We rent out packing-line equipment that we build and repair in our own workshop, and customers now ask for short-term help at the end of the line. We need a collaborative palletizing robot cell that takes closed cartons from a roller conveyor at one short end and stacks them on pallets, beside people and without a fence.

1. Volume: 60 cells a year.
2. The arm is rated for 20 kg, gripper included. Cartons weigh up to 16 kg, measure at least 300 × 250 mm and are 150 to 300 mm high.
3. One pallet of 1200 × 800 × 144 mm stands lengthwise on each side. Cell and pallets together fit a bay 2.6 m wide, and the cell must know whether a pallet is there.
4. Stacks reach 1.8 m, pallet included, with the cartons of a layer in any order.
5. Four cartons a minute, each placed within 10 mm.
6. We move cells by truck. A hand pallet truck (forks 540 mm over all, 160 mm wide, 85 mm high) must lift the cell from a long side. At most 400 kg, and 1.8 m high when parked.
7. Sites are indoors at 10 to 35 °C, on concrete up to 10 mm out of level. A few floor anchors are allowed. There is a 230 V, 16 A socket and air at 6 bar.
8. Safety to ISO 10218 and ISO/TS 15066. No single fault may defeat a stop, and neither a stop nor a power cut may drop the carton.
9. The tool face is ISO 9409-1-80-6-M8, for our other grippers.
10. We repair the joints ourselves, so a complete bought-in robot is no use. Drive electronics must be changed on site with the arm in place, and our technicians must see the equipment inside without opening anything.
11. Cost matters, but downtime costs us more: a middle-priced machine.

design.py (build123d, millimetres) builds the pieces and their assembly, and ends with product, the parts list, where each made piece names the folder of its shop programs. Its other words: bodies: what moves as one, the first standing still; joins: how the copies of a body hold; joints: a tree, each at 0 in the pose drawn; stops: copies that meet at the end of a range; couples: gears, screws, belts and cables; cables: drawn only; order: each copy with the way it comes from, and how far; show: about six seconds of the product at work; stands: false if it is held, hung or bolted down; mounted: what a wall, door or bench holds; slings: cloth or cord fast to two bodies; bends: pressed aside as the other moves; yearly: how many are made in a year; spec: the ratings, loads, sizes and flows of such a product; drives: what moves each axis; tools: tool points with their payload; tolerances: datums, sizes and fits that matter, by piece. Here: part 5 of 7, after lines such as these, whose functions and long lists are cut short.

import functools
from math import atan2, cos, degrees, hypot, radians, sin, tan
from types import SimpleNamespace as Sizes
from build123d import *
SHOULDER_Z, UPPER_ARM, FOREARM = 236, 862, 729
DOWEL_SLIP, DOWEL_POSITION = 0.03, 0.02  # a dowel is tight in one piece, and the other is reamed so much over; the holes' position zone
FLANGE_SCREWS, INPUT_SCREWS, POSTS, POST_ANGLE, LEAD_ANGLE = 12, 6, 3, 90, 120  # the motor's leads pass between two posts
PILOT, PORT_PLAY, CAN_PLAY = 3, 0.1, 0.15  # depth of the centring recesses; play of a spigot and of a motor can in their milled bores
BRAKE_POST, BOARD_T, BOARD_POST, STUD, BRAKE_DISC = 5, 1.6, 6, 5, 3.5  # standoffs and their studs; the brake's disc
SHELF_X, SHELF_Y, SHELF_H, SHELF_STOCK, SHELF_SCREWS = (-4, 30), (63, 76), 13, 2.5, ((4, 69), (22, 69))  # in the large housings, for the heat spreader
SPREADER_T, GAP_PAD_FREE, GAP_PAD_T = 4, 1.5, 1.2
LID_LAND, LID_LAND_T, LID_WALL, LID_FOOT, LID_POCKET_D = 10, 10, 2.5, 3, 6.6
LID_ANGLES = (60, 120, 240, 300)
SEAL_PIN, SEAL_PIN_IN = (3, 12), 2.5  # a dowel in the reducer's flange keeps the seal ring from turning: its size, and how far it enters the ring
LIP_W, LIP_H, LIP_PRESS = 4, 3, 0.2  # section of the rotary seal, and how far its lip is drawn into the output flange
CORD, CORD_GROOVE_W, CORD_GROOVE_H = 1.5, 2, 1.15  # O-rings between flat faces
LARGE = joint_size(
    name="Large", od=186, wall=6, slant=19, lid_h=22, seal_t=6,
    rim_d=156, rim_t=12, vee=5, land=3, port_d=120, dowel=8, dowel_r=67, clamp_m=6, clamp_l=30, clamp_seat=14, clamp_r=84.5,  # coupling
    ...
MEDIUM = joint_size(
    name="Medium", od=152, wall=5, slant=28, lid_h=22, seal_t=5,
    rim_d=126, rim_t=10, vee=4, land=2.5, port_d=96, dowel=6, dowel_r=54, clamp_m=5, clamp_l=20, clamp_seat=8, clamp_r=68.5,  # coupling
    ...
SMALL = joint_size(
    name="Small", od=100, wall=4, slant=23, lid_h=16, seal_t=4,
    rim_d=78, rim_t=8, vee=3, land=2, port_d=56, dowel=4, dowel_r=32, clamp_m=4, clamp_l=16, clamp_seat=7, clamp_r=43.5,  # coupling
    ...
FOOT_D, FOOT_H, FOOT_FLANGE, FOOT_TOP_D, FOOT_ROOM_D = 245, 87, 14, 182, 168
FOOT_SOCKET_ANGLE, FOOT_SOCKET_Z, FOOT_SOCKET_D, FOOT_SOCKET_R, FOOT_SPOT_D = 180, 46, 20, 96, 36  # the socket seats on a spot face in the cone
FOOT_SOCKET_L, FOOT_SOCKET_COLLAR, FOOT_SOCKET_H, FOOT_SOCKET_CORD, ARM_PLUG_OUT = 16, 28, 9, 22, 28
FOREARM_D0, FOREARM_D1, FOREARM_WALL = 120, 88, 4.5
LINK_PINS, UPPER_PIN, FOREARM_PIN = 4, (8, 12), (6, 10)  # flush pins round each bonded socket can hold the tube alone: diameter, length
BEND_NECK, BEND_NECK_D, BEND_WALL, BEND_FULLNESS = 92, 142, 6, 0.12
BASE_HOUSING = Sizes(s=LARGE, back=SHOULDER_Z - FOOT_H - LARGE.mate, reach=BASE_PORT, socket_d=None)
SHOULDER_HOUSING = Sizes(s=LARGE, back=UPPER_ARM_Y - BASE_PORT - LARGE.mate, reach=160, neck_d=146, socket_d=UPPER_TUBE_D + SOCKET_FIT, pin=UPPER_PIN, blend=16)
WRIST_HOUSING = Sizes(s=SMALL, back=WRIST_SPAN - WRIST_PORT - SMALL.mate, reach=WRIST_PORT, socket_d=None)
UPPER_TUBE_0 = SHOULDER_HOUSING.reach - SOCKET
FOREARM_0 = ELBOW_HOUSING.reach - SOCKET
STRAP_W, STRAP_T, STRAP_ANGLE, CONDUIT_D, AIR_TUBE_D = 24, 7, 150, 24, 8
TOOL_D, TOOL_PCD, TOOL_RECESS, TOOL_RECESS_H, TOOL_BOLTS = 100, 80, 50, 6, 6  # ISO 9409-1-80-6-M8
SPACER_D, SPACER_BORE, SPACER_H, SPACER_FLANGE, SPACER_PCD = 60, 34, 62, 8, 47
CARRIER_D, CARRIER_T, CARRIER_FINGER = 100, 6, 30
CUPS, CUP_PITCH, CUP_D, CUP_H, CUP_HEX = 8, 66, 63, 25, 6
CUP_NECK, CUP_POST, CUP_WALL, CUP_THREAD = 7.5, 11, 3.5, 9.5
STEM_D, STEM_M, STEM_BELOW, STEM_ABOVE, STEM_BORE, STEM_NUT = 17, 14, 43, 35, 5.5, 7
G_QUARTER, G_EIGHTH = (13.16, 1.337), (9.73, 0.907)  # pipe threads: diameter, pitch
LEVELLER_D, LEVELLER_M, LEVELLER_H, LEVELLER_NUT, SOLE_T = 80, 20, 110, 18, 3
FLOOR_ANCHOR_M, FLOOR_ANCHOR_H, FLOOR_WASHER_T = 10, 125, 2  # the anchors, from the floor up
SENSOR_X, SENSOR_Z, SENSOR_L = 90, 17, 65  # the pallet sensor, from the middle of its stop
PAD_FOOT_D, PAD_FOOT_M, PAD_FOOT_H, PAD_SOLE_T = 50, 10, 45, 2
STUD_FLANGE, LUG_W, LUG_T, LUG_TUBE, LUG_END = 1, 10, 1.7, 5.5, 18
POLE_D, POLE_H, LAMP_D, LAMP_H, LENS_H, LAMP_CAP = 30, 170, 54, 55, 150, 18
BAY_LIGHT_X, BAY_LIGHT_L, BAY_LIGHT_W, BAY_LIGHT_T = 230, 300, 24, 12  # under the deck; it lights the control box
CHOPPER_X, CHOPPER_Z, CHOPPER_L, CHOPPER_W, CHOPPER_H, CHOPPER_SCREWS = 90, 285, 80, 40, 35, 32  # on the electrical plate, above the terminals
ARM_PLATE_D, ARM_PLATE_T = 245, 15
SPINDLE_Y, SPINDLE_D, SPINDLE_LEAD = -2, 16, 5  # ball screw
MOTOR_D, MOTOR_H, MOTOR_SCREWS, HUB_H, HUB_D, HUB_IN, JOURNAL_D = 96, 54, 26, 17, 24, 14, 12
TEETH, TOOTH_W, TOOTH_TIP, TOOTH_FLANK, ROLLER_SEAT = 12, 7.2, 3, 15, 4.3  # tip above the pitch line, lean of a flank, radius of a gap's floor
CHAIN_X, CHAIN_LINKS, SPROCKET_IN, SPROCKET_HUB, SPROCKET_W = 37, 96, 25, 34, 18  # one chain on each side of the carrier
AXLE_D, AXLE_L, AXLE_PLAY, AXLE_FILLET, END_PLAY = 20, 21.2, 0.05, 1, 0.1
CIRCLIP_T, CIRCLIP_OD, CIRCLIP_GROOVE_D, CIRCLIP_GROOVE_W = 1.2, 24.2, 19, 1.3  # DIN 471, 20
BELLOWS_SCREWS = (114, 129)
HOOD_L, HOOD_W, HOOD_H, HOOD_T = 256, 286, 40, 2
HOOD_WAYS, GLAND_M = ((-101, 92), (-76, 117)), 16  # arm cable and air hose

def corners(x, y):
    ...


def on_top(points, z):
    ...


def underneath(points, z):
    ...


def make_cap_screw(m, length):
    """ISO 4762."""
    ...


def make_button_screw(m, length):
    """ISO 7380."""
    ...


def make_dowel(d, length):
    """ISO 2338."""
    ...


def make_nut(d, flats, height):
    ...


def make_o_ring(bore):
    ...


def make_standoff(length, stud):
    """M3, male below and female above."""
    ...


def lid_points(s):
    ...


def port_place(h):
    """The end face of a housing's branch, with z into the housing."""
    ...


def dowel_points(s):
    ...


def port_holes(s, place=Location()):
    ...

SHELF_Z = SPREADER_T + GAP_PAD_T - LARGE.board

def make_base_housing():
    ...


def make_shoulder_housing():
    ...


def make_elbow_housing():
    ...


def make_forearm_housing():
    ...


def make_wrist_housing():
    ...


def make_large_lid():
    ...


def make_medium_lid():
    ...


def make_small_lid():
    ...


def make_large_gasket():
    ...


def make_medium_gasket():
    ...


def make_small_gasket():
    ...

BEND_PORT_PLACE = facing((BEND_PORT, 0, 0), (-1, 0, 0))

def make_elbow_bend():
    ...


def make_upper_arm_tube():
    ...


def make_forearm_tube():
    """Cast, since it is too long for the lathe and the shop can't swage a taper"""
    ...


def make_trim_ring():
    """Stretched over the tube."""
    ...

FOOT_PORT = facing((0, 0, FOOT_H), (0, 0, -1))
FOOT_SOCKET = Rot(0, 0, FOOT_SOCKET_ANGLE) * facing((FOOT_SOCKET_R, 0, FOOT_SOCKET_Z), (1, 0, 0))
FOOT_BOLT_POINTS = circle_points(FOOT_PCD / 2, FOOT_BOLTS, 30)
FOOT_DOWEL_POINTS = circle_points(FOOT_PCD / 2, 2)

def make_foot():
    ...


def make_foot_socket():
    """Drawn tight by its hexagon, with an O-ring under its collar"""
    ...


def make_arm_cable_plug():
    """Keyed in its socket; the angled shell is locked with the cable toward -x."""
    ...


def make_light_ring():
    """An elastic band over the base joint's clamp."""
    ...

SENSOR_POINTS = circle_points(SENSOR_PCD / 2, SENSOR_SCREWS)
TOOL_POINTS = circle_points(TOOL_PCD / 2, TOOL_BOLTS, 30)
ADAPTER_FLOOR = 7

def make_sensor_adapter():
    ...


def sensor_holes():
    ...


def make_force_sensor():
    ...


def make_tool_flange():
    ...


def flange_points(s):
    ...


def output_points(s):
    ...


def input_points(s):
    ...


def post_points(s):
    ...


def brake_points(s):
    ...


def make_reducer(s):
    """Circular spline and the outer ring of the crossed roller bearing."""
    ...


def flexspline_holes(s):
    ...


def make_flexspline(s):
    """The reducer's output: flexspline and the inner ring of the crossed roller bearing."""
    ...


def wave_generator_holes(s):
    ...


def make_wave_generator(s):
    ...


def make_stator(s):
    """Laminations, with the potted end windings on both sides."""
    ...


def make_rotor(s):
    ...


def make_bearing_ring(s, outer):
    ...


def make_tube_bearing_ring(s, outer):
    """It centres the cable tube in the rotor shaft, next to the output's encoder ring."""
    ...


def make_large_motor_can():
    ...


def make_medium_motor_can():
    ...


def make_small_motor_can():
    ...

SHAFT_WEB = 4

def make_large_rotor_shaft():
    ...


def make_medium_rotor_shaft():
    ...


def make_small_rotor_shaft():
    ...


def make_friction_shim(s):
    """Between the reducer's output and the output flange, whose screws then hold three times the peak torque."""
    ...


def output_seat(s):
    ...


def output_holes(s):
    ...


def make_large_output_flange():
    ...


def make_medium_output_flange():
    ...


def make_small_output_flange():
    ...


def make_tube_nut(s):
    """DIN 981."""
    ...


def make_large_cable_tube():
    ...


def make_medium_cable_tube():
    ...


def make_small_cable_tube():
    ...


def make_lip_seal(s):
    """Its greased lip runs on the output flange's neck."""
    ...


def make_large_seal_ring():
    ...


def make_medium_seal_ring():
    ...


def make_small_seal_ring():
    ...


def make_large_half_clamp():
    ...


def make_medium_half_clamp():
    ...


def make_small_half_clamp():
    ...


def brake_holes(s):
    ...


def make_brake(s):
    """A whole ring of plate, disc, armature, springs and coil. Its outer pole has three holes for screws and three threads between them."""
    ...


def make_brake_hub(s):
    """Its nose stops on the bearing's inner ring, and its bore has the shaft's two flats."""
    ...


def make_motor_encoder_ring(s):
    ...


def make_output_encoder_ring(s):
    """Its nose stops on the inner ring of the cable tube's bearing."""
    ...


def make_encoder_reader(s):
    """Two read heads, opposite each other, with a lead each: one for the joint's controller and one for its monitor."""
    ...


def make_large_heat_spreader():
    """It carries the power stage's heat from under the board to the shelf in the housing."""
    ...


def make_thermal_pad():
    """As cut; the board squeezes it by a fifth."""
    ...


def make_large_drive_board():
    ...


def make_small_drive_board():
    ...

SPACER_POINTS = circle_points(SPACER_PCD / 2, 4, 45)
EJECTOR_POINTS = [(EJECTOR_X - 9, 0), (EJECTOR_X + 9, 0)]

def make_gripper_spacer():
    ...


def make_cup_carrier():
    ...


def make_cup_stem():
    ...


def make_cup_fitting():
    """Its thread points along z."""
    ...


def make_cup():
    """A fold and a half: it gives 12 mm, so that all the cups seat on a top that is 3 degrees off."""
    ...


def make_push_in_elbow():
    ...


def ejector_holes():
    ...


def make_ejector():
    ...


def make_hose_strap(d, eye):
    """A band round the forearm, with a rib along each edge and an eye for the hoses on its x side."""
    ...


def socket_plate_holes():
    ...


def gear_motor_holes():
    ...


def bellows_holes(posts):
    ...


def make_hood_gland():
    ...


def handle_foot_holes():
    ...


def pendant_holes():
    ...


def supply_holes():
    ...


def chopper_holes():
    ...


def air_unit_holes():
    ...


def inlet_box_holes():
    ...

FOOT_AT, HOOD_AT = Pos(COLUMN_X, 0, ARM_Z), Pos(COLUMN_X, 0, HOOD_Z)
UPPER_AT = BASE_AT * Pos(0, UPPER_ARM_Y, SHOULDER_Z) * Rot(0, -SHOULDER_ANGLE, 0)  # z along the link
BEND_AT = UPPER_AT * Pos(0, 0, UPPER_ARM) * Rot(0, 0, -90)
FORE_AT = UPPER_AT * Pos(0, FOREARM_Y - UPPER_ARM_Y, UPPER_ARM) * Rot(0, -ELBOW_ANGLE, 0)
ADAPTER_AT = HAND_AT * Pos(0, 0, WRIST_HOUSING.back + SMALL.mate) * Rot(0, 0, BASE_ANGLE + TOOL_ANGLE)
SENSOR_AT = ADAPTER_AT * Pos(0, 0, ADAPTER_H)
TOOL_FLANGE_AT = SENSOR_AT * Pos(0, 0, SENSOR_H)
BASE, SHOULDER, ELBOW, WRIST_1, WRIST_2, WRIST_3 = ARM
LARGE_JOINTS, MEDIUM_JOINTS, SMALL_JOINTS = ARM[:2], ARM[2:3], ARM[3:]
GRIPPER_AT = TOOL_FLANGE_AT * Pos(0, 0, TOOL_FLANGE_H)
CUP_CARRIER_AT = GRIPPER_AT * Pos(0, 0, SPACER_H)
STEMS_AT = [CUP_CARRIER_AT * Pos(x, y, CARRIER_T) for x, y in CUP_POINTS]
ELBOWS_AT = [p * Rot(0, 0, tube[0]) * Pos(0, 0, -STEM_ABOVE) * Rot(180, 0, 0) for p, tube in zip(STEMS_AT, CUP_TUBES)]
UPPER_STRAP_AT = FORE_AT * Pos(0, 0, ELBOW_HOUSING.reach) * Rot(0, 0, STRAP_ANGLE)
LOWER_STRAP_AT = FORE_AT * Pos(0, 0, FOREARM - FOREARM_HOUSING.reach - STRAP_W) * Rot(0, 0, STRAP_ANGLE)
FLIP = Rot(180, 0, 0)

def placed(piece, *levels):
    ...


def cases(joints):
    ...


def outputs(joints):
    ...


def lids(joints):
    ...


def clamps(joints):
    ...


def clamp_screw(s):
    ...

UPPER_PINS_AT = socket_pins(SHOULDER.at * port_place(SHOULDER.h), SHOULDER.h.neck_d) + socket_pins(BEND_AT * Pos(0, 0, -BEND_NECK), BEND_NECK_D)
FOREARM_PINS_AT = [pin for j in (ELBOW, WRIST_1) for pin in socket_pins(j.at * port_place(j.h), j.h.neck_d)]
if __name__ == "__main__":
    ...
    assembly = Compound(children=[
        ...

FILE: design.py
        *placed(make_button_screw(5, 10), HOOD_AT, on_top(corners(*BELLOWS_SCREWS), 0)),  # Hood screw
        *placed(make_hood_gland(), HOOD_AT, on_top(HOOD_WAYS, 0)),  # Hood gland
        *placed(make_nut(GLAND_M, 22, 5), HOOD_AT, underneath(HOOD_WAYS, -HOOD_T)),  # Gland nut

        # Arm links
        FOOT_AT * make_foot(),  # Arm foot-1
        *placed(make_cap_screw(10, 30), FOOT_AT, on_top(FOOT_BOLT_POINTS, FOOT_FLANGE)),  # Foot bolt
        *placed(make_dowel(8, 20), FOOT_AT, on_top(FOOT_DOWEL_POINTS, -10)),  # Foot dowel
        FOOT_AT * FOOT_SOCKET * make_foot_socket(),  # Foot socket-1
        FOOT_AT * FOOT_SOCKET * Pos(0, 0, CORD_GROOVE_H / 2) * make_o_ring(FOOT_SOCKET_CORD),  # Socket O-ring-1
        FOOT_AT * FOOT_SOCKET * make_arm_cable_plug(),  # Arm cable plug-1
        BASE.port * make_light_ring(),  # Light ring-1
        BASE.at * make_base_housing(),  # Base housing-1
        SHOULDER.at * make_shoulder_housing(),  # Shoulder housing-1
        UPPER_AT * Pos(0, 0, UPPER_TUBE_0) * make_upper_arm_tube(),  # Upper arm tube-1
        *placed(make_trim_ring(), UPPER_AT, [Pos(0, 0, SHOULDER_HOUSING.reach), Pos(0, 0, UPPER_ARM - BEND_NECK) * FLIP]),  # Tube seal
        BEND_AT * make_elbow_bend(),  # Elbow bend-1
        ELBOW.at * make_elbow_housing(),  # Elbow housing-1
        FORE_AT * Pos(0, 0, FOREARM_0) * make_forearm_tube(),  # Forearm tube-1
        WRIST_1.at * make_forearm_housing(),  # Forearm housing-1
        *placed(make_dowel(*UPPER_PIN), UPPER_PINS_AT, FLIP),  # Upper arm pin
        *placed(make_dowel(*FOREARM_PIN), FOREARM_PINS_AT, FLIP),  # Forearm pin
        *placed(make_wrist_housing(), cases([WRIST_2, WRIST_3])),  # Wrist housing
        *placed(make_large_lid(), lids([BASE])),  # Base lid
        *placed(make_large_lid(), lids([SHOULDER])),  # Shoulder lid
        *placed(make_medium_lid(), lids([ELBOW])),  # Elbow lid
        *placed(make_small_lid(), lids([WRIST_1])),  # Forearm lid
        *placed(make_small_lid(), lids([WRIST_2, WRIST_3])),  # Wrist lid
        UPPER_STRAP_AT * make_hose_strap(FOREARM_D0, CONDUIT_D + 1),  # Upper hose strap-1
        LOWER_STRAP_AT * make_hose_strap(FOREARM_D1, 2 * AIR_TUBE_D + 3),  # Lower hose strap-1
        ADAPTER_AT * make_sensor_adapter(),  # Sensor adapter-1
        SENSOR_AT * make_force_sensor(),  # Force sensor-1
        *placed(make_cap_screw(5, 16), SENSOR_AT, underneath(SENSOR_POINTS, -ADAPTER_FLOOR)),  # Adapter screw
        TOOL_FLANGE_AT * make_tool_flange(),  # Tool flange-1
        *placed(make_cap_screw(5, 12), GRIPPER_AT, on_top(SENSOR_POINTS, -TOOL_RECESS_H - 5)),  # Tool flange screw

        # Large joints
        *placed(make_reducer(LARGE), cases(LARGE_JOINTS)),  # Large reducer
        *placed(make_flexspline(LARGE), outputs(LARGE_JOINTS)),  # Large flexspline
        *placed(make_wave_generator(LARGE), cases(LARGE_JOINTS)),  # Large wave generator
        *placed(make_cap_screw(LARGE.m, LARGE.screw_l), cases(LARGE_JOINTS), on_top(flange_points(LARGE), LARGE.flange_t)),  # Large flange screw
        *placed(make_large_motor_can(), cases(LARGE_JOINTS)),  # Large motor can
        *placed(make_stator(LARGE), cases(LARGE_JOINTS)),  # Large stator
        *placed(make_rotor(LARGE), cases(LARGE_JOINTS)),  # Large rotor
        *placed(make_large_rotor_shaft(), cases(LARGE_JOINTS)),  # Large rotor shaft
        *placed(make_cap_screw(LARGE.in_m, 8), cases(LARGE_JOINTS), underneath(input_points(LARGE), -LARGE.in_z - SHAFT_WEB)),  # Large input screw
        *placed(make_bearing_ring(LARGE, outer=True), cases(LARGE_JOINTS)),  # Large bearing outer ring
        *placed(make_bearing_ring(LARGE, outer=False), cases(LARGE_JOINTS)),  # Large bearing inner ring
        *placed(make_brake(LARGE), cases(LARGE_JOINTS)),  # Large brake
        *placed(make_brake_hub(LARGE), cases(LARGE_JOINTS)),  # Large brake hub
        *placed(make_cap_screw(3, LARGE.brake_l), cases(LARGE_JOINTS), underneath(brake_points(LARGE), -LARGE.brake_back)),  # Large brake screw
        *placed(make_standoff(BRAKE_POST, STUD), cases(LARGE_JOINTS), underneath(post_points(LARGE), -LARGE.brake_back)),  # Large brake standoff
        *placed(make_motor_encoder_ring(LARGE), cases(LARGE_JOINTS)),  # Large motor encoder ring
        *placed(make_output_encoder_ring(LARGE), outputs(LARGE_JOINTS)),  # Large output encoder ring
        *placed(make_encoder_reader(LARGE), cases(LARGE_JOINTS)),  # Large encoder reader
        *placed(make_standoff(BOARD_POST, STUD), cases(LARGE_JOINTS), underneath(post_points(LARGE), -LARGE.reader - BOARD_T)),  # Large board standoff
        *placed(make_large_heat_spreader(), cases(LARGE_JOINTS), Pos(0, 0, SHELF_Z - SPREADER_T)),  # Large heat spreader
        *placed(make_cap_screw(4, 12), cases(LARGE_JOINTS), underneath(SHELF_SCREWS, SHELF_Z - SPREADER_T)),  # Large spreader screw
        *placed(make_thermal_pad(), cases(LARGE_JOINTS), Pos(0, 0, SHELF_Z - SPREADER_T - GAP_PAD_FREE)),  # Large thermal pad
        *placed(make_large_drive_board(), cases(LARGE_JOINTS), Pos(0, 0, -LARGE.board) * FLIP),  # Large drive board
        *placed(make_button_screw(3, 6), cases(LARGE_JOINTS), underneath(post_points(LARGE), -LARGE.board - BOARD_T)),  # Large board screw
        *placed(make_large_seal_ring(), cases(LARGE_JOINTS)),  # Large seal ring
        *placed(make_o_ring(LARGE.mouth_cord), cases(LARGE_JOINTS), Pos(0, 0, LARGE.mouth + CORD_GROOVE_H / 2)),  # Large mouth O-ring
        *placed(make_dowel(*SEAL_PIN), cases(LARGE_JOINTS), Pos(LARGE.pcd / 2, 0, LARGE.pin_foot)),  # Large seal pin
        *placed(make_friction_shim(LARGE), outputs(LARGE_JOINTS)),  # Large friction shim
        *placed(make_large_output_flange(), outputs(LARGE_JOINTS)),  # Large output flange
        *placed(make_large_cable_tube(), outputs(LARGE_JOINTS)),  # Large cable tube
        *placed(make_tube_nut(LARGE), outputs(LARGE_JOINTS), Pos(0, 0, LARGE.mate + PILOT)),  # Large tube nut
        *placed(make_tube_bearing_ring(LARGE, outer=True), cases(LARGE_JOINTS)),  # Large tube bearing outer ring
        *placed(make_tube_bearing_ring(LARGE, outer=False), outputs(LARGE_JOINTS)),  # Large tube bearing inner ring
        *placed(make_lip_seal(LARGE), cases(LARGE_JOINTS)),  # Large lip seal
        *placed(make_o_ring(LARGE.cord_d), outputs(LARGE_JOINTS), Pos(0, 0, LARGE.mate - CORD_GROOVE_H / 2)),  # Large O-ring
        *placed(make_cap_screw(LARGE.out_m, LARGE.out_l), outputs(LARGE_JOINTS), on_top(output_points(LARGE), output_seat(LARGE))),  # Large output screw
        *placed(make_dowel(LARGE.dowel, 2 * LARGE.dowel), outputs(LARGE_JOINTS), on_top(dowel_points(LARGE), LARGE.mate - LARGE.dowel)),  # Large dowel
        *placed(make_large_half_clamp(), clamps(LARGE_JOINTS)),  # Large half clamp
        *placed(make_cap_screw(LARGE.clamp_m, LARGE.clamp_l), clamps(LARGE_JOINTS), clamp_screw(LARGE)),  # Large clamp screw
        *placed(make_large_gasket(), [j.lid for j in LARGE_JOINTS]),  # Large gasket
        *placed(make_cap_screw(3, 10), lids(LARGE_JOINTS), on_top(lid_points(LARGE), LID_FOOT)),  # Large lid screw

        # Medium joint
        *placed(make_reducer(MEDIUM), cases(MEDIUM_JOINTS)),  # Medium reducer
        *placed(make_flexspline(MEDIUM), outputs(MEDIUM_JOINTS)),  # Medium flexspline
        *placed(make_wave_generator(MEDIUM), cases(MEDIUM_JOINTS)),  # Medium wave generator
        *placed(make_cap_screw(MEDIUM.m, MEDIUM.screw_l), cases(MEDIUM_JOINTS), on_top(flange_points(MEDIUM), MEDIUM.flange_t)),  # Medium flange screw
        *placed(make_medium_motor_can(), cases(MEDIUM_JOINTS)),  # Medium motor can
        *placed(make_stator(MEDIUM), cases(MEDIUM_JOINTS)),  # Medium stator
        *placed(make_rotor(MEDIUM), cases(MEDIUM_JOINTS)),  # Medium rotor
        *placed(make_medium_rotor_shaft(), cases(MEDIUM_JOINTS)),  # Medium rotor shaft
        *placed(make_cap_screw(MEDIUM.in_m, 8), cases(MEDIUM_JOINTS), underneath(input_points(MEDIUM), -MEDIUM.in_z - SHAFT_WEB)),  # Medium input screw
        *placed(make_bearing_ring(MEDIUM, outer=True), cases(MEDIUM_JOINTS)),  # Medium bearing outer ring
        *placed(make_bearing_ring(MEDIUM, outer=False), cases(MEDIUM_JOINTS)),  # Medium bearing inner ring
        *placed(make_brake(MEDIUM), cases(MEDIUM_JOINTS)),  # Medium brake
        *placed(make_brake_hub(MEDIUM), cases(MEDIUM_JOINTS)),  # Medium brake hub
        *placed(make_cap_screw(3, MEDIUM.brake_l), cases(MEDIUM_JOINTS), underneath(brake_points(MEDIUM), -MEDIUM.brake_back)),  # Medium brake screw
        *placed(make_standoff(BRAKE_POST, STUD), cases(MEDIUM_JOINTS), underneath(post_points(MEDIUM), -MEDIUM.brake_back)),  # Medium brake standoff
        *placed(make_motor_encoder_ring(MEDIUM), cases(MEDIUM_JOINTS)),  # Medium motor encoder ring
        *placed(make_output_encoder_ring(MEDIUM), outputs(MEDIUM_JOINTS)),  # Medium output encoder ring
        *placed(make_encoder_reader(MEDIUM), cases(MEDIUM_JOINTS)),  # Medium encoder reader
        *placed(make_standoff(BOARD_POST, STUD), cases(MEDIUM_JOINTS), underneath(post_points(MEDIUM), -MEDIUM.reader - BOARD_T)),  # Medium board standoff
        *placed(make_large_drive_board(), cases(MEDIUM_JOINTS), Pos(0, 0, -MEDIUM.board) * FLIP),  # Medium drive board
        *placed(make_button_screw(3, 6), cases(MEDIUM_JOINTS), underneath(post_points(MEDIUM), -MEDIUM.board - BOARD_T)),  # Medium board screw
        *placed(make_medium_seal_ring(), cases(MEDIUM_JOINTS)),  # Medium seal ring
        *placed(make_o_ring(MEDIUM.mouth_cord), cases(MEDIUM_JOINTS), Pos(0, 0, MEDIUM.mouth + CORD_GROOVE_H / 2)),  # Medium mouth O-ring
        *placed(make_dowel(*SEAL_PIN), cases(MEDIUM_JOINTS), Pos(MEDIUM.pcd / 2, 0, MEDIUM.pin_foot)),  # Medium seal pin
        *placed(make_friction_shim(MEDIUM), outputs(MEDIUM_JOINTS)),  # Medium friction shim
        *placed(make_medium_output_flange(), outputs(MEDIUM_JOINTS)),  # Medium output flange
        *placed(make_medium_cable_tube(), outputs(MEDIUM_JOINTS)),  # Medium cable tube
        *placed(make_tube_nut(MEDIUM), outputs(MEDIUM_JOINTS), Pos(0, 0, MEDIUM.mate + PILOT)),  # Medium tube nut
        *placed(make_tube_bearing_ring(MEDIUM, outer=True), cases(MEDIUM_JOINTS)),  # Medium tube bearing outer ring
        *placed(make_tube_bearing_ring(MEDIUM, outer=False), outputs(MEDIUM_JOINTS)),  # Medium tube bearing inner ring
        *placed(make_lip_seal(MEDIUM), cases(MEDIUM_JOINTS)),  # Medium lip seal
        *placed(make_o_ring(MEDIUM.cord_d), outputs(MEDIUM_JOINTS), Pos(0, 0, MEDIUM.mate - CORD_GROOVE_H / 2)),  # Medium O-ring
        *placed(make_cap_screw(MEDIUM.out_m, MEDIUM.out_l), outputs(MEDIUM_JOINTS), on_top(output_points(MEDIUM), output_seat(MEDIUM))),  # Medium output screw
        *placed(make_dowel(MEDIUM.dowel, 2 * MEDIUM.dowel), outputs(MEDIUM_JOINTS), on_top(dowel_points(MEDIUM), MEDIUM.mate - MEDIUM.dowel)),  # Medium dowel
        *placed(make_medium_half_clamp(), clamps(MEDIUM_JOINTS)),  # Medium half clamp
        *placed(make_cap_screw(MEDIUM.clamp_m, MEDIUM.clamp_l), clamps(MEDIUM_JOINTS), clamp_screw(MEDIUM)),  # Medium clamp screw
        *placed(make_medium_gasket(), [j.lid for j in MEDIUM_JOINTS]),  # Medium gasket
        *placed(make_cap_screw(3, 10), lids(MEDIUM_JOINTS), on_top(lid_points(MEDIUM), LID_FOOT)),  # Medium lid screw

        # Small joints
        *placed(make_reducer(SMALL), cases(SMALL_JOINTS)),  # Small reducer
        *placed(make_flexspline(SMALL), outputs(SMALL_JOINTS)),  # Small flexspline
        *placed(make_wave_generator(SMALL), cases(SMALL_JOINTS)),  # Small wave generator
        *placed(make_cap_screw(SMALL.m, SMALL.screw_l), cases(SMALL_JOINTS), on_top(flange_points(SMALL), SMALL.flange_t)),  # Small flange screw
        *placed(make_small_motor_can(), cases(SMALL_JOINTS)),  # Small motor can
        *placed(make_stator(SMALL), cases(SMALL_JOINTS)),  # Small stator
        *placed(make_rotor(SMALL), cases(SMALL_JOINTS)),  # Small rotor
        *placed(make_small_rotor_shaft(), cases(SMALL_JOINTS)),  # Small rotor shaft
        *placed(make_cap_screw(SMALL.in_m, 8), cases(SMALL_JOINTS), underneath(input_points(SMALL), -SMALL.in_z - SHAFT_WEB)),  # Small input screw
        *placed(make_bearing_ring(SMALL, outer=True), cases(SMALL_JOINTS)),  # Small bearing outer ring
        *placed(make_bearing_ring(SMALL, outer=False), cases(SMALL_JOINTS)),  # Small bearing inner ring
        *placed(make_brake(SMALL), cases(SMALL_JOINTS)),  # Small brake
        *placed(make_brake_hub(SMALL), cases(SMALL_JOINTS)),  # Small brake hub
        *placed(make_cap_screw(3, SMALL.brake_l), cases(SMALL_JOINTS), underneath(brake_points(SMALL), -SMALL.brake_back)),  # Small brake screw
        *placed(make_standoff(BRAKE_POST, STUD), cases(SMALL_JOINTS), underneath(post_points(SMALL), -SMALL.brake_back)),  # Small brake standoff
        *placed(make_motor_encoder_ring(SMALL), cases(SMALL_JOINTS)),  # Small motor encoder ring
        *placed(make_output_encoder_ring(SMALL), outputs(SMALL_JOINTS)),  # Small output encoder ring
        *placed(make_encoder_reader(SMALL), cases(SMALL_JOINTS)),  # Small encoder reader
        *placed(make_standoff(BOARD_POST, STUD), cases(SMALL_JOINTS), underneath(post_points(SMALL), -SMALL.reader - BOARD_T)),  # Small board standoff
        *placed(make_small_drive_board(), cases(SMALL_JOINTS), Pos(0, 0, -SMALL.board) * FLIP),  # Small drive board
        *placed(make_button_screw(3, 6), cases(SMALL_JOINTS), underneath(post_points(SMALL), -SMALL.board - BOARD_T)),  # Small board screw
        *placed(make_small_seal_ring(), cases(SMALL_JOINTS)),  # Small seal ring
        *placed(make_o_ring(SMALL.mouth_cord), cases(SMALL_JOINTS), Pos(0, 0, SMALL.mouth + CORD_GROOVE_H / 2)),  # Small mouth O-ring
        *placed(make_dowel(*SEAL_PIN), cases(SMALL_JOINTS), Pos(SMALL.pcd / 2, 0, SMALL.pin_foot)),  # Small seal pin
        *placed(make_friction_shim(SMALL), outputs(SMALL_JOINTS)),  # Small friction shim
        *placed(make_small_output_flange(), outputs(SMALL_JOINTS)),  # Small output flange
        *placed(make_small_cable_tube(), outputs(SMALL_JOINTS)),  # Small cable tube
        *placed(make_tube_nut(SMALL), outputs(SMALL_JOINTS), Pos(0, 0, SMALL.mate + PILOT)),  # Small tube nut
        *placed(make_tube_bearing_ring(SMALL, outer=True), cases(SMALL_JOINTS)),  # Small tube bearing outer ring
        *placed(make_tube_bearing_ring(SMALL, outer=False), outputs(SMALL_JOINTS)),  # Small tube bearing inner ring
        *placed(make_lip_seal(SMALL), cases(SMALL_JOINTS)),  # Small lip seal
        *placed(make_o_ring(SMALL.cord_d), outputs(SMALL_JOINTS), Pos(0, 0, SMALL.mate - CORD_GROOVE_H / 2)),  # Small O-ring
        *placed(make_cap_screw(SMALL.out_m, SMALL.out_l), outputs(SMALL_JOINTS), on_top(output_points(SMALL), output_seat(SMALL))),  # Small output screw
        *placed(make_dowel(SMALL.dowel, 2 * SMALL.dowel), outputs(SMALL_JOINTS), on_top(dowel_points(SMALL), SMALL.mate - SMALL.dowel)),  # Small dowel
        *placed(make_small_half_clamp(), clamps(SMALL_JOINTS)),  # Small half clamp
        *placed(make_cap_screw(SMALL.clamp_m, SMALL.clamp_l), clamps(SMALL_JOINTS), clamp_screw(SMALL)),  # Small clamp screw
        *placed(make_small_gasket(), [j.lid for j in SMALL_JOINTS]),  # Small gasket
        *placed(make_cap_screw(3, 10), lids(SMALL_JOINTS), on_top(lid_points(SMALL), LID_FOOT)),  # Small lid screw

        # Gripper
        GRIPPER_AT * make_gripper_spacer(),  # Gripper spacer-1
        GRIPPER_AT * Pos(TOOL_PCD / 2, 0, -8) * make_dowel(8, 14),  # Gripper dowel-1
        *placed(make_cap_screw(8, 20), GRIPPER_AT, on_top(TOOL_POINTS, SPACER_FLANGE)),  # Gripper screw
        CUP_CARRIER_AT * make_cup_carrier(),  # Cup carrier-1
        *placed(make_cap_screw(6, 16), CUP_CARRIER_AT, on_top(SPACER_POINTS, CARRIER_T)),  # Cup carrier screw
        *placed(make_cup_stem(), STEMS_AT),  # Cup stem
        *placed(make_nut(STEM_M, 19, STEM_NUT), STEMS_AT, Pos(0, 0, -CARRIER_T - STEM_NUT)),  # Stem nut
        *placed(make_cup_fitting(), STEMS_AT, Pos(0, 0, STEM_BELOW) * FLIP),  # Cup fitting
        *placed(make_cup(), STEMS_AT, Pos(0, 0, STEM_BELOW) * FLIP),  # Suction cup
        *placed(make_push_in_elbow(), ELBOWS_AT),  # Push-in elbow
        CUP_CARRIER_AT * make_ejector(),  # Ejector-1
        *placed(make_cap_screw(5, 16), CUP_CARRIER_AT, on_top(EJECTOR_POINTS, CARRIER_T)),  # Ejector screw
    ])


# ================================================================ The product: pieces
ALU, EXTRUDED, CAST, STEEL, ACETAL = "aluminium 6061-T6", "aluminium 6063-T6", "aluminium A356", "mild steel S235", "acetal (POM)"
ARM_GREY, ARM_BLUE, BASE_GREY, BRIGHT, BLACK = "#77787b paint", "#9cc3ee paint", "#6a717d paint", "anodised aluminium", "black plastic"


def point(place, at=(0, 0, 0)):
    return [round(v, 4) for v in (place * Pos(*at)).position]


def way(place, along=(0, 0, 1)):
    return [round(v, 7) for v in ((place * Pos(*along)).position - place.position).normalized()]


def made(material, finish, *names, folder=None):
    return {name: {"folder": folder or name.lower().replace(" ", "_"), "material": material, "finish": finish} for name in names}


def standard(size, *names):
    return {name: {"bought": size} for name in names}


def female(groups):
    return [{"male": False, "d": g.d, "pitch": g.pitch, "from": point(p), "to": point(p, (0, 0, -g.depth))} for g in groups for p in g.places]


def thread(male, d, pitch, z0, z1):
    return {"male": male, "d": d, "pitch": pitch, "from": [0, 0, z0], "to": [0, 0, z1]}


def unit(sold_as, *parts):
    """A bought unit; each part is (name, material, finish, grams) and perhaps its threads."""
    return {p[0]: {"bought": sold_as, "material": p[1], "finish": p[2], "grams": p[3], **({"threads": p[4]} if len(p) > 4 else {})} for p in parts}


def o_ring(name, bore):
    return unit(f"O-ring {bore:g} x {CORD}, NBR", (name, "rubber NBR", "black rubber", round(bore / 145, 1)))


def standoff(name, length, stud):
    return unit(f"hexagon standoff M3 x {length}, male and female", (name, "steel", "zinc steel", length / 5, [thread(True, 3, 0.5, 0, -stud), thread(False, 3, 0.5, length, 1)]))


# Torques in N m: mean is the reducer's limit for the average over a cycle, gear_peak its repeated peak, peak the controller's limit.
# Grams of reducer (housing, output, input), motor (stator, rotor), bearings, brake and tube nut.
RATINGS = {"Large": Sizes(frame=40, ratio=120, mean=586, gear_peak=802, peak=738, motor=8.2, motor_peak=23, rpm=2400, amps=50, brake=8,
                          gear_g=(5236, 1540, 660), motor_g=(1467, 683), bearing_g=135, tail_g=110, brake_g=820, nut_g=60),
           "Medium": Sizes(frame=32, ratio=100, mean=281, gear_peak=433, peak=433, motor=4.3, motor_peak=12, rpm=2500, amps=37, brake=5,
                           gear_g=(3060, 900, 400), motor_g=(919, 367), bearing_g=105, tail_g=85, brake_g=680, nut_g=43),
           "Small": Sizes(frame=20, ratio=100, mean=64, gear_peak=107, peak=107, motor=1.25, motor_peak=3.5, rpm=3500, amps=13, brake=1.3,
                          gear_g=(938, 276, 120), motor_g=(271, 112), bearing_g=33, tail_g=45, brake_g=220, nut_g=10)}
EFFICIENCY = 0.65

def joint_pieces(s):
    n, r = s.name, RATINGS[s.name]
    return {
        **unit(f"strain wave reducer, high-torque hollow unit {r.frame} with crossed roller bearing, {r.ratio} to 1, {r.gear_peak} N m peak, bore {s.bore}",
               (f"{n} reducer", "alloy steel", "grey steel", r.gear_g[0]),
               (f"{n} flexspline", "bearing steel", "bright steel", r.gear_g[1], female(flexspline_holes(s))),
               (f"{n} wave generator", "alloy steel", "bright steel", r.gear_g[2], female(wave_generator_holes(s)))),
        **unit(f"frameless torque motor {s.stator_d} x {s.stack}, 48 V, {r.motor} N m, {r.motor_peak} N m peak, wound for {r.rpm} rpm",
               (f"{n} stator", "laminated silicon steel", "copper", r.motor_g[0]), (f"{n} rotor", "steel ring with neodymium magnets", "nickel", r.motor_g[1])),
        **unit(f"thin section bearing {s.bearing_d} x {s.bearing_od} x {s.bearing_w}, radial",
               (f"{n} bearing outer ring", "bearing steel", "bright steel", 0.55 * r.bearing_g), (f"{n} bearing inner ring", "bearing steel", "bright steel", 0.45 * r.bearing_g)),
        **unit(f"deep groove ball bearing {s.tail}, {s.journal} x {s.tail_od} x {s.tail_w}, shielded",
               (f"{n} tube bearing outer ring", "bearing steel", "bright steel", 0.6 * r.tail_g), (f"{n} tube bearing inner ring", "bearing steel", "bright steel", 0.4 * r.tail_g)),
        **unit(f"slotted lock nut DIN 981 {s.nut}, M{s.journal} x {s.nut_pitch}", (f"{n} tube nut", "steel", "zinc steel", r.nut_g, [thread(False, s.journal, s.nut_pitch, 0, s.nut_h)])),
        **unit(f"rotary lip seal {s.neck_d} x {s.neck_d + 2 * LIP_W} x {LIP_H}, NBR", (f"{n} lip seal", "rubber NBR", "black rubber", round(s.neck_d / 32, 1))),
        **o_ring(f"{n} O-ring", s.cord_d), **o_ring(f"{n} mouth O-ring", s.mouth_cord), **standard("ISO2338 {}x{}".format(*SEAL_PIN), f"{n} seal pin"),
        **unit(f"hollow spring-applied brake {s.brake_d} x {s.brake_t}, {r.brake} N m, 48 V, bore {s.bearing_d} with two flats",
               (f"{n} brake", "steel", "blackened steel", 0.92 * r.brake_g, female(brake_holes(s))), (f"{n} brake hub", "steel", "bright steel", 0.08 * r.brake_g)),
        **unit(f"magnetic encoder ring, bore {s.bearing_d}, incremental", (f"{n} motor encoder ring", "steel", "blackened steel", s.bearing_d / 2.5)),
        **unit(f"magnetic encoder ring, bore {s.journal}, absolute 19 bit", (f"{n} output encoder ring", "steel", "blackened steel", s.journal * 1.2)),
        **unit(f"redundant two-track encoder reader {s.board_d}, two separate heads, 3.3 V, SPI", (f"{n} encoder reader", "FR4", "green plastic", s.brake_d / 5)),
        **made(ALU, "aluminium", f"{n} motor can", f"{n} cable tube"),
        **made("aluminium 7075-T6", BRIGHT, f"{n} output flange"), **made("aluminium 7075-T6", "aluminium", f"{n} rotor shaft"),
        **made("aluminium 7075-T6", "black anodised aluminium" if s is SMALL else ARM_GREY, f"{n} half clamp"),
        **made(ACETAL, BLACK, f"{n} seal ring"),
        **made("foam", "black rubber", f"{n} gasket"),
        **unit(f"diamond-coated friction shim for reducer size {r.frame}", (f"{n} friction shim", "spring steel", "nickel", round(s.out_d ** 2 / 1600, 1))),
        **made("FR4", "green", f"{n} drive board", folder="small_drive_board" if s is SMALL else "large_drive_board"),
        **standoff(f"{n} brake standoff", BRAKE_POST, STUD), **standoff(f"{n} board standoff", BOARD_POST, STUD), **standard(f"ISO4762 M3x{s.brake_l}", f"{n} brake screw"),
        **standard(f"ISO4762 M{s.m}x{s.screw_l}", f"{n} flange screw"), **standard(f"ISO4762 M{s.in_m}x8", f"{n} input screw"),
        **standard(f"ISO4762 M{s.out_m}x{s.out_l}", f"{n} output screw"), **standard(f"ISO4762 M{s.clamp_m}x{s.clamp_l}", f"{n} clamp screw"),
        **standard(f"ISO2338 {s.dowel}x{2 * s.dowel}", f"{n} dowel"), **standard("ISO7380 M3x6", f"{n} board screw"), **standard("ISO4762 M3x10", f"{n} lid screw")}


PIECES = {
    **made(STEEL, BASE_GREY, "Base deck", "Long shoe", "Short shoe", "End wall", "Cross wall", "Column seat"),
    **made(EXTRUDED, BRIGHT, "Long stop rail", "Short stop rail", "Outrigger", "Long sill", "End sill", "Centre post", "Corner post", "Long top rail", "End top rail",
           "Hinge stile", "Lock stile", "Door rail", "Pendant post", "Outer tube", "Middle tube", "Inner tube", "Carrier tube"),
    **made("HDPE", "#2fbf87 plastic", "Sensor wear plate", "Rear sensor wear plate", "Long wear plate", "Short wear plate"),
    **made("PC", "clear", "Side pane", "End pane", "Service pane", "Door pane"),
    **made("aluminium 5052-H32", BRIGHT, "Deck"),
    **made("aluminium 5052-H32", "#15171f paint", "Hood"),
    **made(STEEL, "black paint", "Pendant bracket", "Backing plate"),
    **made("steel DC01", "#dfe1de paint", "Guard"),
    **made("galvanised steel DX51D", "zinc steel", "Electrical plate", "Panel brace", "Limit strip", "Drag hanger"),
    **made("steel C45", "blackened steel", "Column base plate", "Long rod", "Short rod", "Chain anchor", "Chain comb", "Carrier end"),
    **made(STEEL, "zinc steel", "Outrigger pad"),
    **made(ALU, "dark grey paint", "End plate", "Outer top frame", "Middle top frame"),
    **made(ALU, BRIGHT, "Middle floor plate", "Inner floor plate", "Column head", "Arm plate", "Arm foot", "Sensor adapter", "Tool flange",
           "Gripper spacer", "Drag spacer"),
    **made(ALU, "black anodised aluminium", "Cup carrier", "Cup stem"),
    **made(ALU, "polished aluminium", "Upper arm tube"),
    **made(CAST, "polished aluminium", "Forearm tube"),
    **made(CAST, ARM_GREY, "Base housing", "Shoulder housing", "Elbow bend", "Elbow housing", "Forearm housing", "Wrist housing"),
    **made(ACETAL, "white plastic", "Slider", "Strip guide"),
    **made("PA12", "dark grey plastic", "Board drawer", "Cable lock"),
    **made("ASA", ARM_GREY, "Base lid", folder="large_lid"), **made("ASA", ARM_BLUE, "Shoulder lid", folder="large_lid"),
    **made("PA12", ARM_BLUE, "Elbow lid", folder="medium_lid"),
    **made("PA12", ARM_BLUE, "Forearm lid", folder="small_lid"), **made("PA12", ARM_GREY, "Wrist lid", folder="small_lid"),
    **made("FR4", "green", "Lift board"),
    **joint_pieces(LARGE), **joint_pieces(MEDIUM), **joint_pieces(SMALL),
    **made(ALU, "aluminium", "Large heat spreader"), **standard("ISO4762 M4x12", "Large spreader screw"),
    **unit(f"self-adhesive insulating thermal gap pad 40 x 15 x {GAP_PAD_FREE}, 3 W/mK", ("Large thermal pad", "silicone", "grey rubber", 2.5)),

    **unit("hexagon weld nut M20, unplated", ("Weld nut", STEEL, "steel", 64, [thread(False, LEVELLER_M, 2.5, 0, LEVELLER_NUT)])),
    **unit("hollow levelling foot 80, M20 x 100, bore 11, with hexagon socket, locking patch and vulcanised anti-slip rubber sole",
           ("Levelling foot", "steel", "zinc steel", 380, [thread(True, LEVELLER_M, 2.5, 9, LEVELLER_H)])),
    **unit("levelling foot 50, M10 x 40, with hexagon socket, locking patch and vulcanised anti-slip rubber sole",
           ("Outrigger foot", "steel", "zinc steel", 75, [thread(True, PAD_FOOT_M, 1.5, 5, PAD_FOOT_H)])),
    **unit("wedge anchor M10 x 200, 5 kN in concrete C20/25", ("Floor anchor", "steel", "zinc steel", 110, [thread(True, FLOOR_ANCHOR_M, 1.5, 0, FLOOR_ANCHOR_H)])),
    **standard("ISO4032 M10", "Floor nut"), **standard("ISO7089 M10", "Floor washer"),
    **unit("hole plug 36", ("Hole plug", "LDPE", BLACK, 6)),
    **unit("profile end cap 40 x 120", ("Stop end cap", "PA6-GF30", BLACK, 22)),
    **unit("profile end cap 80 x 80", ("Outrigger end cap", "PA6-GF30", "dark grey plastic", 30)),
    **unit("photoelectric sensor M18 x 1, 24 V, diffuse", ("Pallet sensor", "PBT", BLACK, 25, [thread(True, 18, 1, -2, -SENSOR_L)])),
    **unit("slotted ring nut M18 x 1", ("Sensor lock nut", "brass", "nickel", 5, [thread(False, 18, 1, 0, 4)])),
    **{name: {"bought": "rubber grommet for a 20 mm hole, 20 x 15, 8 mm panel", "material": "rubber", "finish": "black rubber", "grams": 2.6, "flexible": True}
       for name in ("Base grommet", "Deck grommet")},
    **unit("self-adhesive foam tape 8 x 2, 2.2 m", ("Side pane tape", "foam", "grey rubber", 4)),
    **unit("self-adhesive foam tape 8 x 2, 1.8 m", ("End pane tape", "foam", "grey rubber", 3)),
    **unit("self-adhesive foam tape 8 x 2, 1.9 m", ("Door pane tape", "foam", "grey rubber", 3)),
    **unit("rubber-lined P-clip 20, band 15", ("Cable clip", "steel", "zinc steel", 12)),
    **unit("blind rivet nut M4, reduced head, sheet 0.5-3, steel", ("Rivet nut", "steel", "zinc steel", 1.1, [thread(False, 4, 0.7, -5.5, -10.5)])),
    **unit("flanged weld stud M6 x 12", ("Earth stud", STEEL, "copper", 3, [thread(True, 6, 1, STUD_FLANGE, 12)])),
    **unit("bare ring terminal 6 mm2, M6", ("Earth lug", "copper", "nickel", 2)),
    **unit("three-way corner bracket for quarter-round profile 45", ("Corner bracket", "zinc", "zinc", 95)),
    **unit("ball cap for corner bracket 45", ("Corner cap", "PA6", "#d9dcdc plastic", 8)),
    **unit("profile gap hinge 60, frame leaf", ("Post hinge leaf", "zinc", "zinc", 55)),
    **unit("profile gap hinge 60, door leaf", ("Door hinge leaf", "zinc", "zinc", 55)),
    **unit("drive-in hinge pin 6 x 60", ("Hinge pin", "stainless steel", "stainless steel", 14)),
    **unit("magnetic catch for profile doors, 40 N", ("Magnetic catch", "PA6", BLACK, 45)),
    **unit("self-adhesive steel strike plate 26 x 40", ("Strike plate", "steel", "zinc steel", 12)),
    **unit("offset tubular handle 30 x 200", ("Handle foot", "PA6-GF30", BLACK, 70, female(handle_foot_holes())), ("Handle bar", "aluminium", "#0f6fd0 paint", 85)),
    **unit("teach pendant, 12 inch touch screen, two-channel emergency stop", ("Pendant", "PC-ABS", "#a9d4ec plastic", 1250, female(pendant_holes())),
           ("Pendant screen", "glass", "#4d5557 plastic", 320), ("Emergency stop button", "PA6", "#d8431c plastic", 30), ("Hand strap", "rubber", "black rubber", 18)),
    **unit("LED signal lamp 24 V 3 W with bottle-shaped lens, on a pole M16 x 1.5", ("Lamp pole", "aluminium", BRIGHT, 180, [thread(True, 16, 1.5, 0, -14), thread(False, 10, 1, POLE_H, POLE_H - 14)]),
           ("Signal lamp", "PC", "white plastic", 90, [thread(True, 10, 1, 0, -10)]), ("Lamp lens", "glass", "#3fe08f plastic", 200), ("Lamp cap", "PC", "grey plastic", 8)),
    **unit(f"self-adhesive LED bar {BAY_LIGHT_L}, 24 V 4 W, cold white", ("Bay light", "PC", "white plastic", 70)),
    **unit("thin nut M16 x 1.5, 22 across", ("Pole lock nut", "steel", "zinc steel", 12, [thread(False, 16, 1.5, 0, 8)])),
    **unit("robot control box 230 V, with safety board, 48 V drive supply and 24 V inputs and outputs", ("Control box", "steel", "#8a8884 paint", 12000)),
    **unit("mains isolator switch, two-pole 20 A, 22 mm mounting", ("Isolator", "PA6 V0", "grey plastic", 110, [thread(True, 22, 1, 0, -8)])),
    **unit("lockable isolator knob, 22 mm mounting", ("Isolator knob", "PA6 V0", "grey plastic", 35, [thread(False, 22, 1, 0, -9)])),
    **unit("enclosed power supply 24 V 600 W, 25 A, 225 x 124 x 41, with terminal cover", ("Power supply", "aluminium", "aluminium", 980, female(supply_holes())),
           ("Terminal cover", "PC V0", "grey plastic", 8)),
    **unit(f"braking chopper with built-in resistor, {CHOPPER_L} x {CHOPPER_W} x {CHOPPER_H}, for 24 V, cuts in at 26 V, 8 A peak, 100 W for 10 s, 15 W mean",
           ("Braking chopper", "aluminium", "aluminium", 150, female(chopper_holes()))),
    **unit("top-hat rail 35 x 7.5, 260 long", ("Device rail", "steel", "zinc steel", 90)),
    **unit("circuit breaker, two-pole C10, 230 V, finger-safe terminals, rail clip", ("Circuit breaker", "PA6 V0", "white plastic", 220)),
    **unit("safety relay, two channels, 24 V, rail clip", ("Safety relay", "PA6 V0", "yellow plastic", 180)),
    **unit("contactor 32 A, 24 V coil, mirror contact, rail clip", ("Contactor", "PA6 V0", "dark grey plastic", 480)),
    **unit("terminal block, ten ways of 4 mm2 with earth, rail clip", ("Terminal block", "PA6 V0", "grey plastic", 110)),
    **unit("air service unit G1/4: shut-off valve, filter and regulator", ("Air unit", "aluminium", "#c9c9c2 paint", 520, female(air_unit_holes()))),
    **unit("connection box with plugs for mains, signals, air and pendant", ("Inlet box", "ABS V0", "#b4b6b2 plastic", 450, female(inlet_box_holes())),
           ("Mains plug", "PA6 V0", BLACK, 70), ("Signal plug", "PA6", BLACK, 40), ("Air coupling", "acetal", BLACK, 15), ("Pendant plug", "PA6", BLACK, 12)),
    **unit("cable entry frame, three ways, with blind inserts", ("Cable entry frame", "PA6 V0", BLACK, 45)), **standard("ISO4762 M5x30", "Entry frame screw"),
    **unit(f"flat brushless gear motor {MOTOR_D} x {MOTOR_H}, 24 V 19 A, planetary 6 to 1, 5.5 N m at 600 rpm, 6.5 N m peak at 23 A, 20% duty, "
           "with thrust bearing, spring-applied brake (coil 24 V 0.3 A) and Hall encoder",
           ("Lift gear motor", "aluminium", "grey steel", 1300, female(gear_motor_holes())), ("Lift gear output", "steel", "bright steel", 95)),
    **unit(f"ball screw {SPINDLE_D} x {SPINDLE_LEAD}, rolled, 10 kN dynamic, with greased flanged nut, safety nut and stop collar",
           ("Spindle", "steel", "bright steel", 760), ("Spindle nut", "bearing steel", "bright steel", 160), ("Safety nut", "phosphor bronze", "bronze", 38)),
    **unit("energy chain 26 x 26, R 48, 1150 long, with two end links", ("Energy chain end", "PA6-GF30", BLACK, 12)),
    **unit("grooved pin ISO 8740 {} x {}".format(*UPPER_PIN), ("Upper arm pin", "stainless steel", "stainless steel", 4.7)),
    **unit("grooved pin ISO 8740 {} x {}".format(*FOREARM_PIN), ("Forearm pin", "stainless steel", "stainless steel", 2.2)),
    **unit(f"idler sprocket 08B-1, {TEETH} hardened teeth, with PTFE-lined dry bush {AXLE_D} x 15", ("Sprocket", "steel", "blackened steel", 125)),
    "Sprocket circlip": {"bought": f"circlip DIN 471, {AXLE_D} x {CIRCLIP_T}", "material": "spring steel", "finish": "blackened steel", "grams": 1.3, "flexible": True},
    **unit(f"roller chain 08B-1, 18 kN, oiled for life in sintered bushes, endless, {CHAIN_LINKS} pitches, one of a matched pair", ("Chain", "steel", "grey steel", 840)),
    **unit("twin limit switch on a bracket, 24 V", ("Limit switch", "PBT", BLACK, 12)),
    "Limit switch lever": {"bought": "twin limit switch on a bracket, 24 V", "material": "stainless spring steel 301", "finish": "stainless steel", "grams": 0.2, "flexible": True},
    **unit("cable gland M16 x 1.5, for 5 to 10 mm", ("Hood gland", "PA6", BLACK, 7, [thread(True, GLAND_M, 1.5, 0, -7)])),
    **unit("lock nut M16 x 1.5 for a gland", ("Gland nut", "PA6", BLACK, 1.5, [thread(False, GLAND_M, 1.5, 0, 5)])),
    **unit("socket insert: RJ45, 9-pin signal and 6-pin power", ("Socket plate", "PA6 V0", BLACK, 25, female(socket_plate_holes()))),
    **unit("keyed plug, moulded on the column's lead", ("Column plug", "PA6 V0", BLACK, 8)),
    **unit("pleated bellows 244 x 274 with end frames, 130 to 1100 long", ("Bellows", "fabric", "#11131c fabric", 900),
           ("Lower bellows frame", "aluminium", "#11131c paint", 220, female(bellows_holes(0))),
           ("Upper bellows frame", "aluminium", "#11131c paint", 230, female(bellows_holes(ARM_PLATE_T)))),
    **unit("robot cable socket M20 x 1.5 with locking angled plug, 48 V 40 A and bus", ("Foot socket", "brass", BLACK, 45, [thread(True, FOOT_SOCKET_D, 1.5, 0, -FOOT_SOCKET_L)]),
           ("Arm cable plug", "PA6 V0", BLACK, 30)),
    **o_ring("Socket O-ring", FOOT_SOCKET_CORD),
    **unit("LED light band 48 V 2 W, elastic", ("Light ring", "silicone", "#38e89c plastic", 35)),
    **unit("flat sealing ring 130 x 4 x 6", ("Tube seal", "rubber NBR", "black rubber", 11)),
    **unit("hose holder strap 120", ("Upper hose strap", "rubber EPDM", "black rubber", 95)),
    **unit("hose holder strap 88", ("Lower hose strap", "rubber EPDM", "black rubber", 70)),
    **unit("six-axis force and torque sensor 92 x 24, 48 V, with 24 V M8 tool socket", ("Force sensor", "aluminium", BRIGHT, 380, female(sensor_holes()))),
    **unit("thin nut M14 x 1.5", ("Stem nut", "brass", "nickel", 9, [thread(False, STEM_M, 1.5, 0, STEM_NUT)])),
    **unit(f"vacuum suction cup {CUP_D} mm, 1.5 bellows, 12 mm stroke, nitrile, G1/4 male, 90 N at 0.6 bar", ("Cup fitting", "brass", "nickel", 23, [thread(True, *G_QUARTER, 0, CUP_THREAD)]),
           ("Suction cup", "rubber NBR", "#1f8a62 rubber", 17)),
    **unit("push-in elbow G1/8, tube 6", ("Push-in elbow", "PBT", BLACK, 9, [thread(True, *G_EIGHTH, 0, -7)])),
    **unit("vacuum ejector with eight ports, normally open suction valve and normally closed blow-off valve 24 V, non-return valve and vacuum switch",
           ("Ejector", "PA6-GF30", BLACK, 190, female(ejector_holes()))),
    **unit("slotted spring pin ISO 8752 4 x 24, heavy duty, 11.24 kN", ("Spindle pin", "spring steel", "blackened steel", 1.4)),

    # Screws in the arm, the gripper and the column are of class 12.9 and are set with thread lock, which is not listed as a join
    **standard("ISO7089 M8", "Wear plate washer", "Outrigger washer"), **standard("ISO7380 M8x55", "Wear plate screw"), **standard("ISO10642 M8x45", "Sill screw"),
    **standard("ISO7380 M8x20", "Sill connector screw", "Post connector screw", "Door connector screw", "Corner screw", "Door handle screw"),
    **standard("ISO7380 M8x25", "Deck handle screw", "End handle screw", "Pendant post screw"),
    **standard("ISO7380 M6x12", "Hanger screw"), **standard("ISO7380 M8x12", "Control box screw"),
    **standard("ISO7380 M5x25", "Deck screw"), **standard("ISO7380 M5x20", "Service screw"), **standard("ISO7380 M5x16", "Pendant screw"),
    **standard("ISO7380 M5x10", "Panel screw", "Brace foot screw", "Hood screw"), **standard("ISO7380 M5x8", "Bellows screw"),
    **standard("ISO7380 M4x8", "Brace screw"), **standard("ISO7380 M4x6", "Supply screw", "Chopper screw", "Device rail screw"), **standard("ISO7380 M3x6", "Lift board screw"),
    **standard("ISO4762 M10x30", "Foot bolt"), **standard("ISO4762 M10x25", "Column seat bolt"),
    **standard("ISO4762 M8x90", "Outrigger screw"), **standard("ISO4762 M8x20", "Gripper screw"), **standard("ISO4762 M6x16", "Cup carrier screw"),
    **standard("ISO4762 M5x16", "Adapter screw", "Ejector screw", "Comb screw"), **standard("ISO4762 M5x12", "Outer frame screw", "Middle frame screw", "Tool flange screw"),
    **standard("ISO4762 M6x35", "Anchor screw"),
    **standard("ISO4762 M4x25", "Catch screw"), **standard("ISO4762 M4x12", "Limit switch screw"), **standard("ISO4762 M4x10", "Limit strip screw"),
    **standard("ISO4762 M4x16", "Fixed end screw"), **standard("ISO4762 M4x8", "Moving end screw"),
    **standard("ISO4762 M3x20", "Cable lock screw"), **standard("ISO4762 M3x10", "Socket plate screw"),
    **standard("ISO10642 M10x80", "Arm plate screw"), **standard("ISO10642 M10x45", "Column foot screw"), **standard("ISO10642 M10x30", "Inner floor screw"),
    **standard("ISO10642 M8x25", "Long rod screw"), **standard("ISO10642 M6x20", "Short rod screw"),
    **standard("ISO10642 M5x25", "Pad screw", "Post hinge screw", "Door hinge screw"),
    **standard("ISO10642 M5x20", "Middle floor screw", "Nut flange screw"), **standard("ISO10642 M5x16", "Lift motor screw"), **standard("ISO10642 M4x8", "Carrier screw"),
    **standard("ISO2338 8x20", "Foot dowel"), **standard("ISO2338 8x14", "Gripper dowel"),
    **standard("CLINCH M4", "Brace nut", "Device rail nut"), **standard("INSERT M3x4", "Drawer insert"), **standard("ISO7040 M6", "Earth nut"),
}


def coupling_tolerances(s, face, pilot_d, dowels):
    """The dowel holes of a clamped face, held to that face and its pilot."""
    return {"datums": [point(face, (0, s.dowel_r, 0)), point(face, (0, pilot_d / 2, PILOT / 2))],
            "features": [{"at": point(hole, (0, 0, -dowels.depth / 2)), "size": "H7", "position": DOWEL_POSITION} for hole in dowels.places]}


PORTS = {"Arm foot": (LARGE, FOOT_PORT), "Base housing": (LARGE, port_place(BASE_HOUSING)), "Elbow bend": (MEDIUM, BEND_PORT_PLACE),
         "Wrist housing": (SMALL, port_place(WRIST_HOUSING)), "Sensor adapter": (SMALL, Location())}
TOLERANCES = {**{name: coupling_tolerances(s, port, s.port_d, port_holes(s, port)) for name, (s, port) in PORTS.items()},
              **{f"{s.name} output flange": coupling_tolerances(s, Pos(0, 0, s.mate), s.port_d - PORT_PLAY, output_holes(s)[-1]) for s in (LARGE, MEDIUM, SMALL)}}


# ================================================================ The product: bodies, joins and joints
def one(*names):
    return [f"{name}-1" for name in names]


def some(name, count, batch=0):
    return [f"{name}-{batch * count + k + 1}" for k in range(count)]


def per_joint(s):
    """How many copies one joint has, where it has more than one."""
    return {"flange screw": FLANGE_SCREWS, "input screw": INPUT_SCREWS, "output screw": s.out_n, "brake screw": POSTS, "brake standoff": POSTS, "board standoff": POSTS, "board screw": POSTS,
            "spreader screw": 2, "dowel": 2, "half clamp": 2, "clamp screw": 2, "lid screw": len(LID_ANGLES)}


def of(j, *names):
    """The copies of those pieces in one joint."""
    return [copy for name in names for copy in some(f"{j.s.name} {name}", per_joint(j.s).get(name, 1), j.number)]


# Each joint's housing, its lid, and the piece that its output is clamped to
SHELLS = {"base": ("Base housing-1", "Base lid-1", "Arm foot-1"), "shoulder": ("Shoulder housing-1", "Shoulder lid-1", "Base housing-1"),
          "elbow": ("Elbow housing-1", "Elbow lid-1", "Elbow bend-1"), "wrist 1": ("Forearm housing-1", "Forearm lid-1", "Wrist housing-1"),
          "wrist 2": ("Wrist housing-1", "Wrist lid-1", "Wrist housing-2"), "wrist 3": ("Wrist housing-2", "Wrist lid-2", "Sensor adapter-1")}
COOLING = ("heat spreader", "spreader screw", "thermal pad")  # in the large joints
DOORS = ("right door", "left door")
SPROCKETS = ("lower sprocket", "upper sprocket", "second lower sprocket", "second upper sprocket")
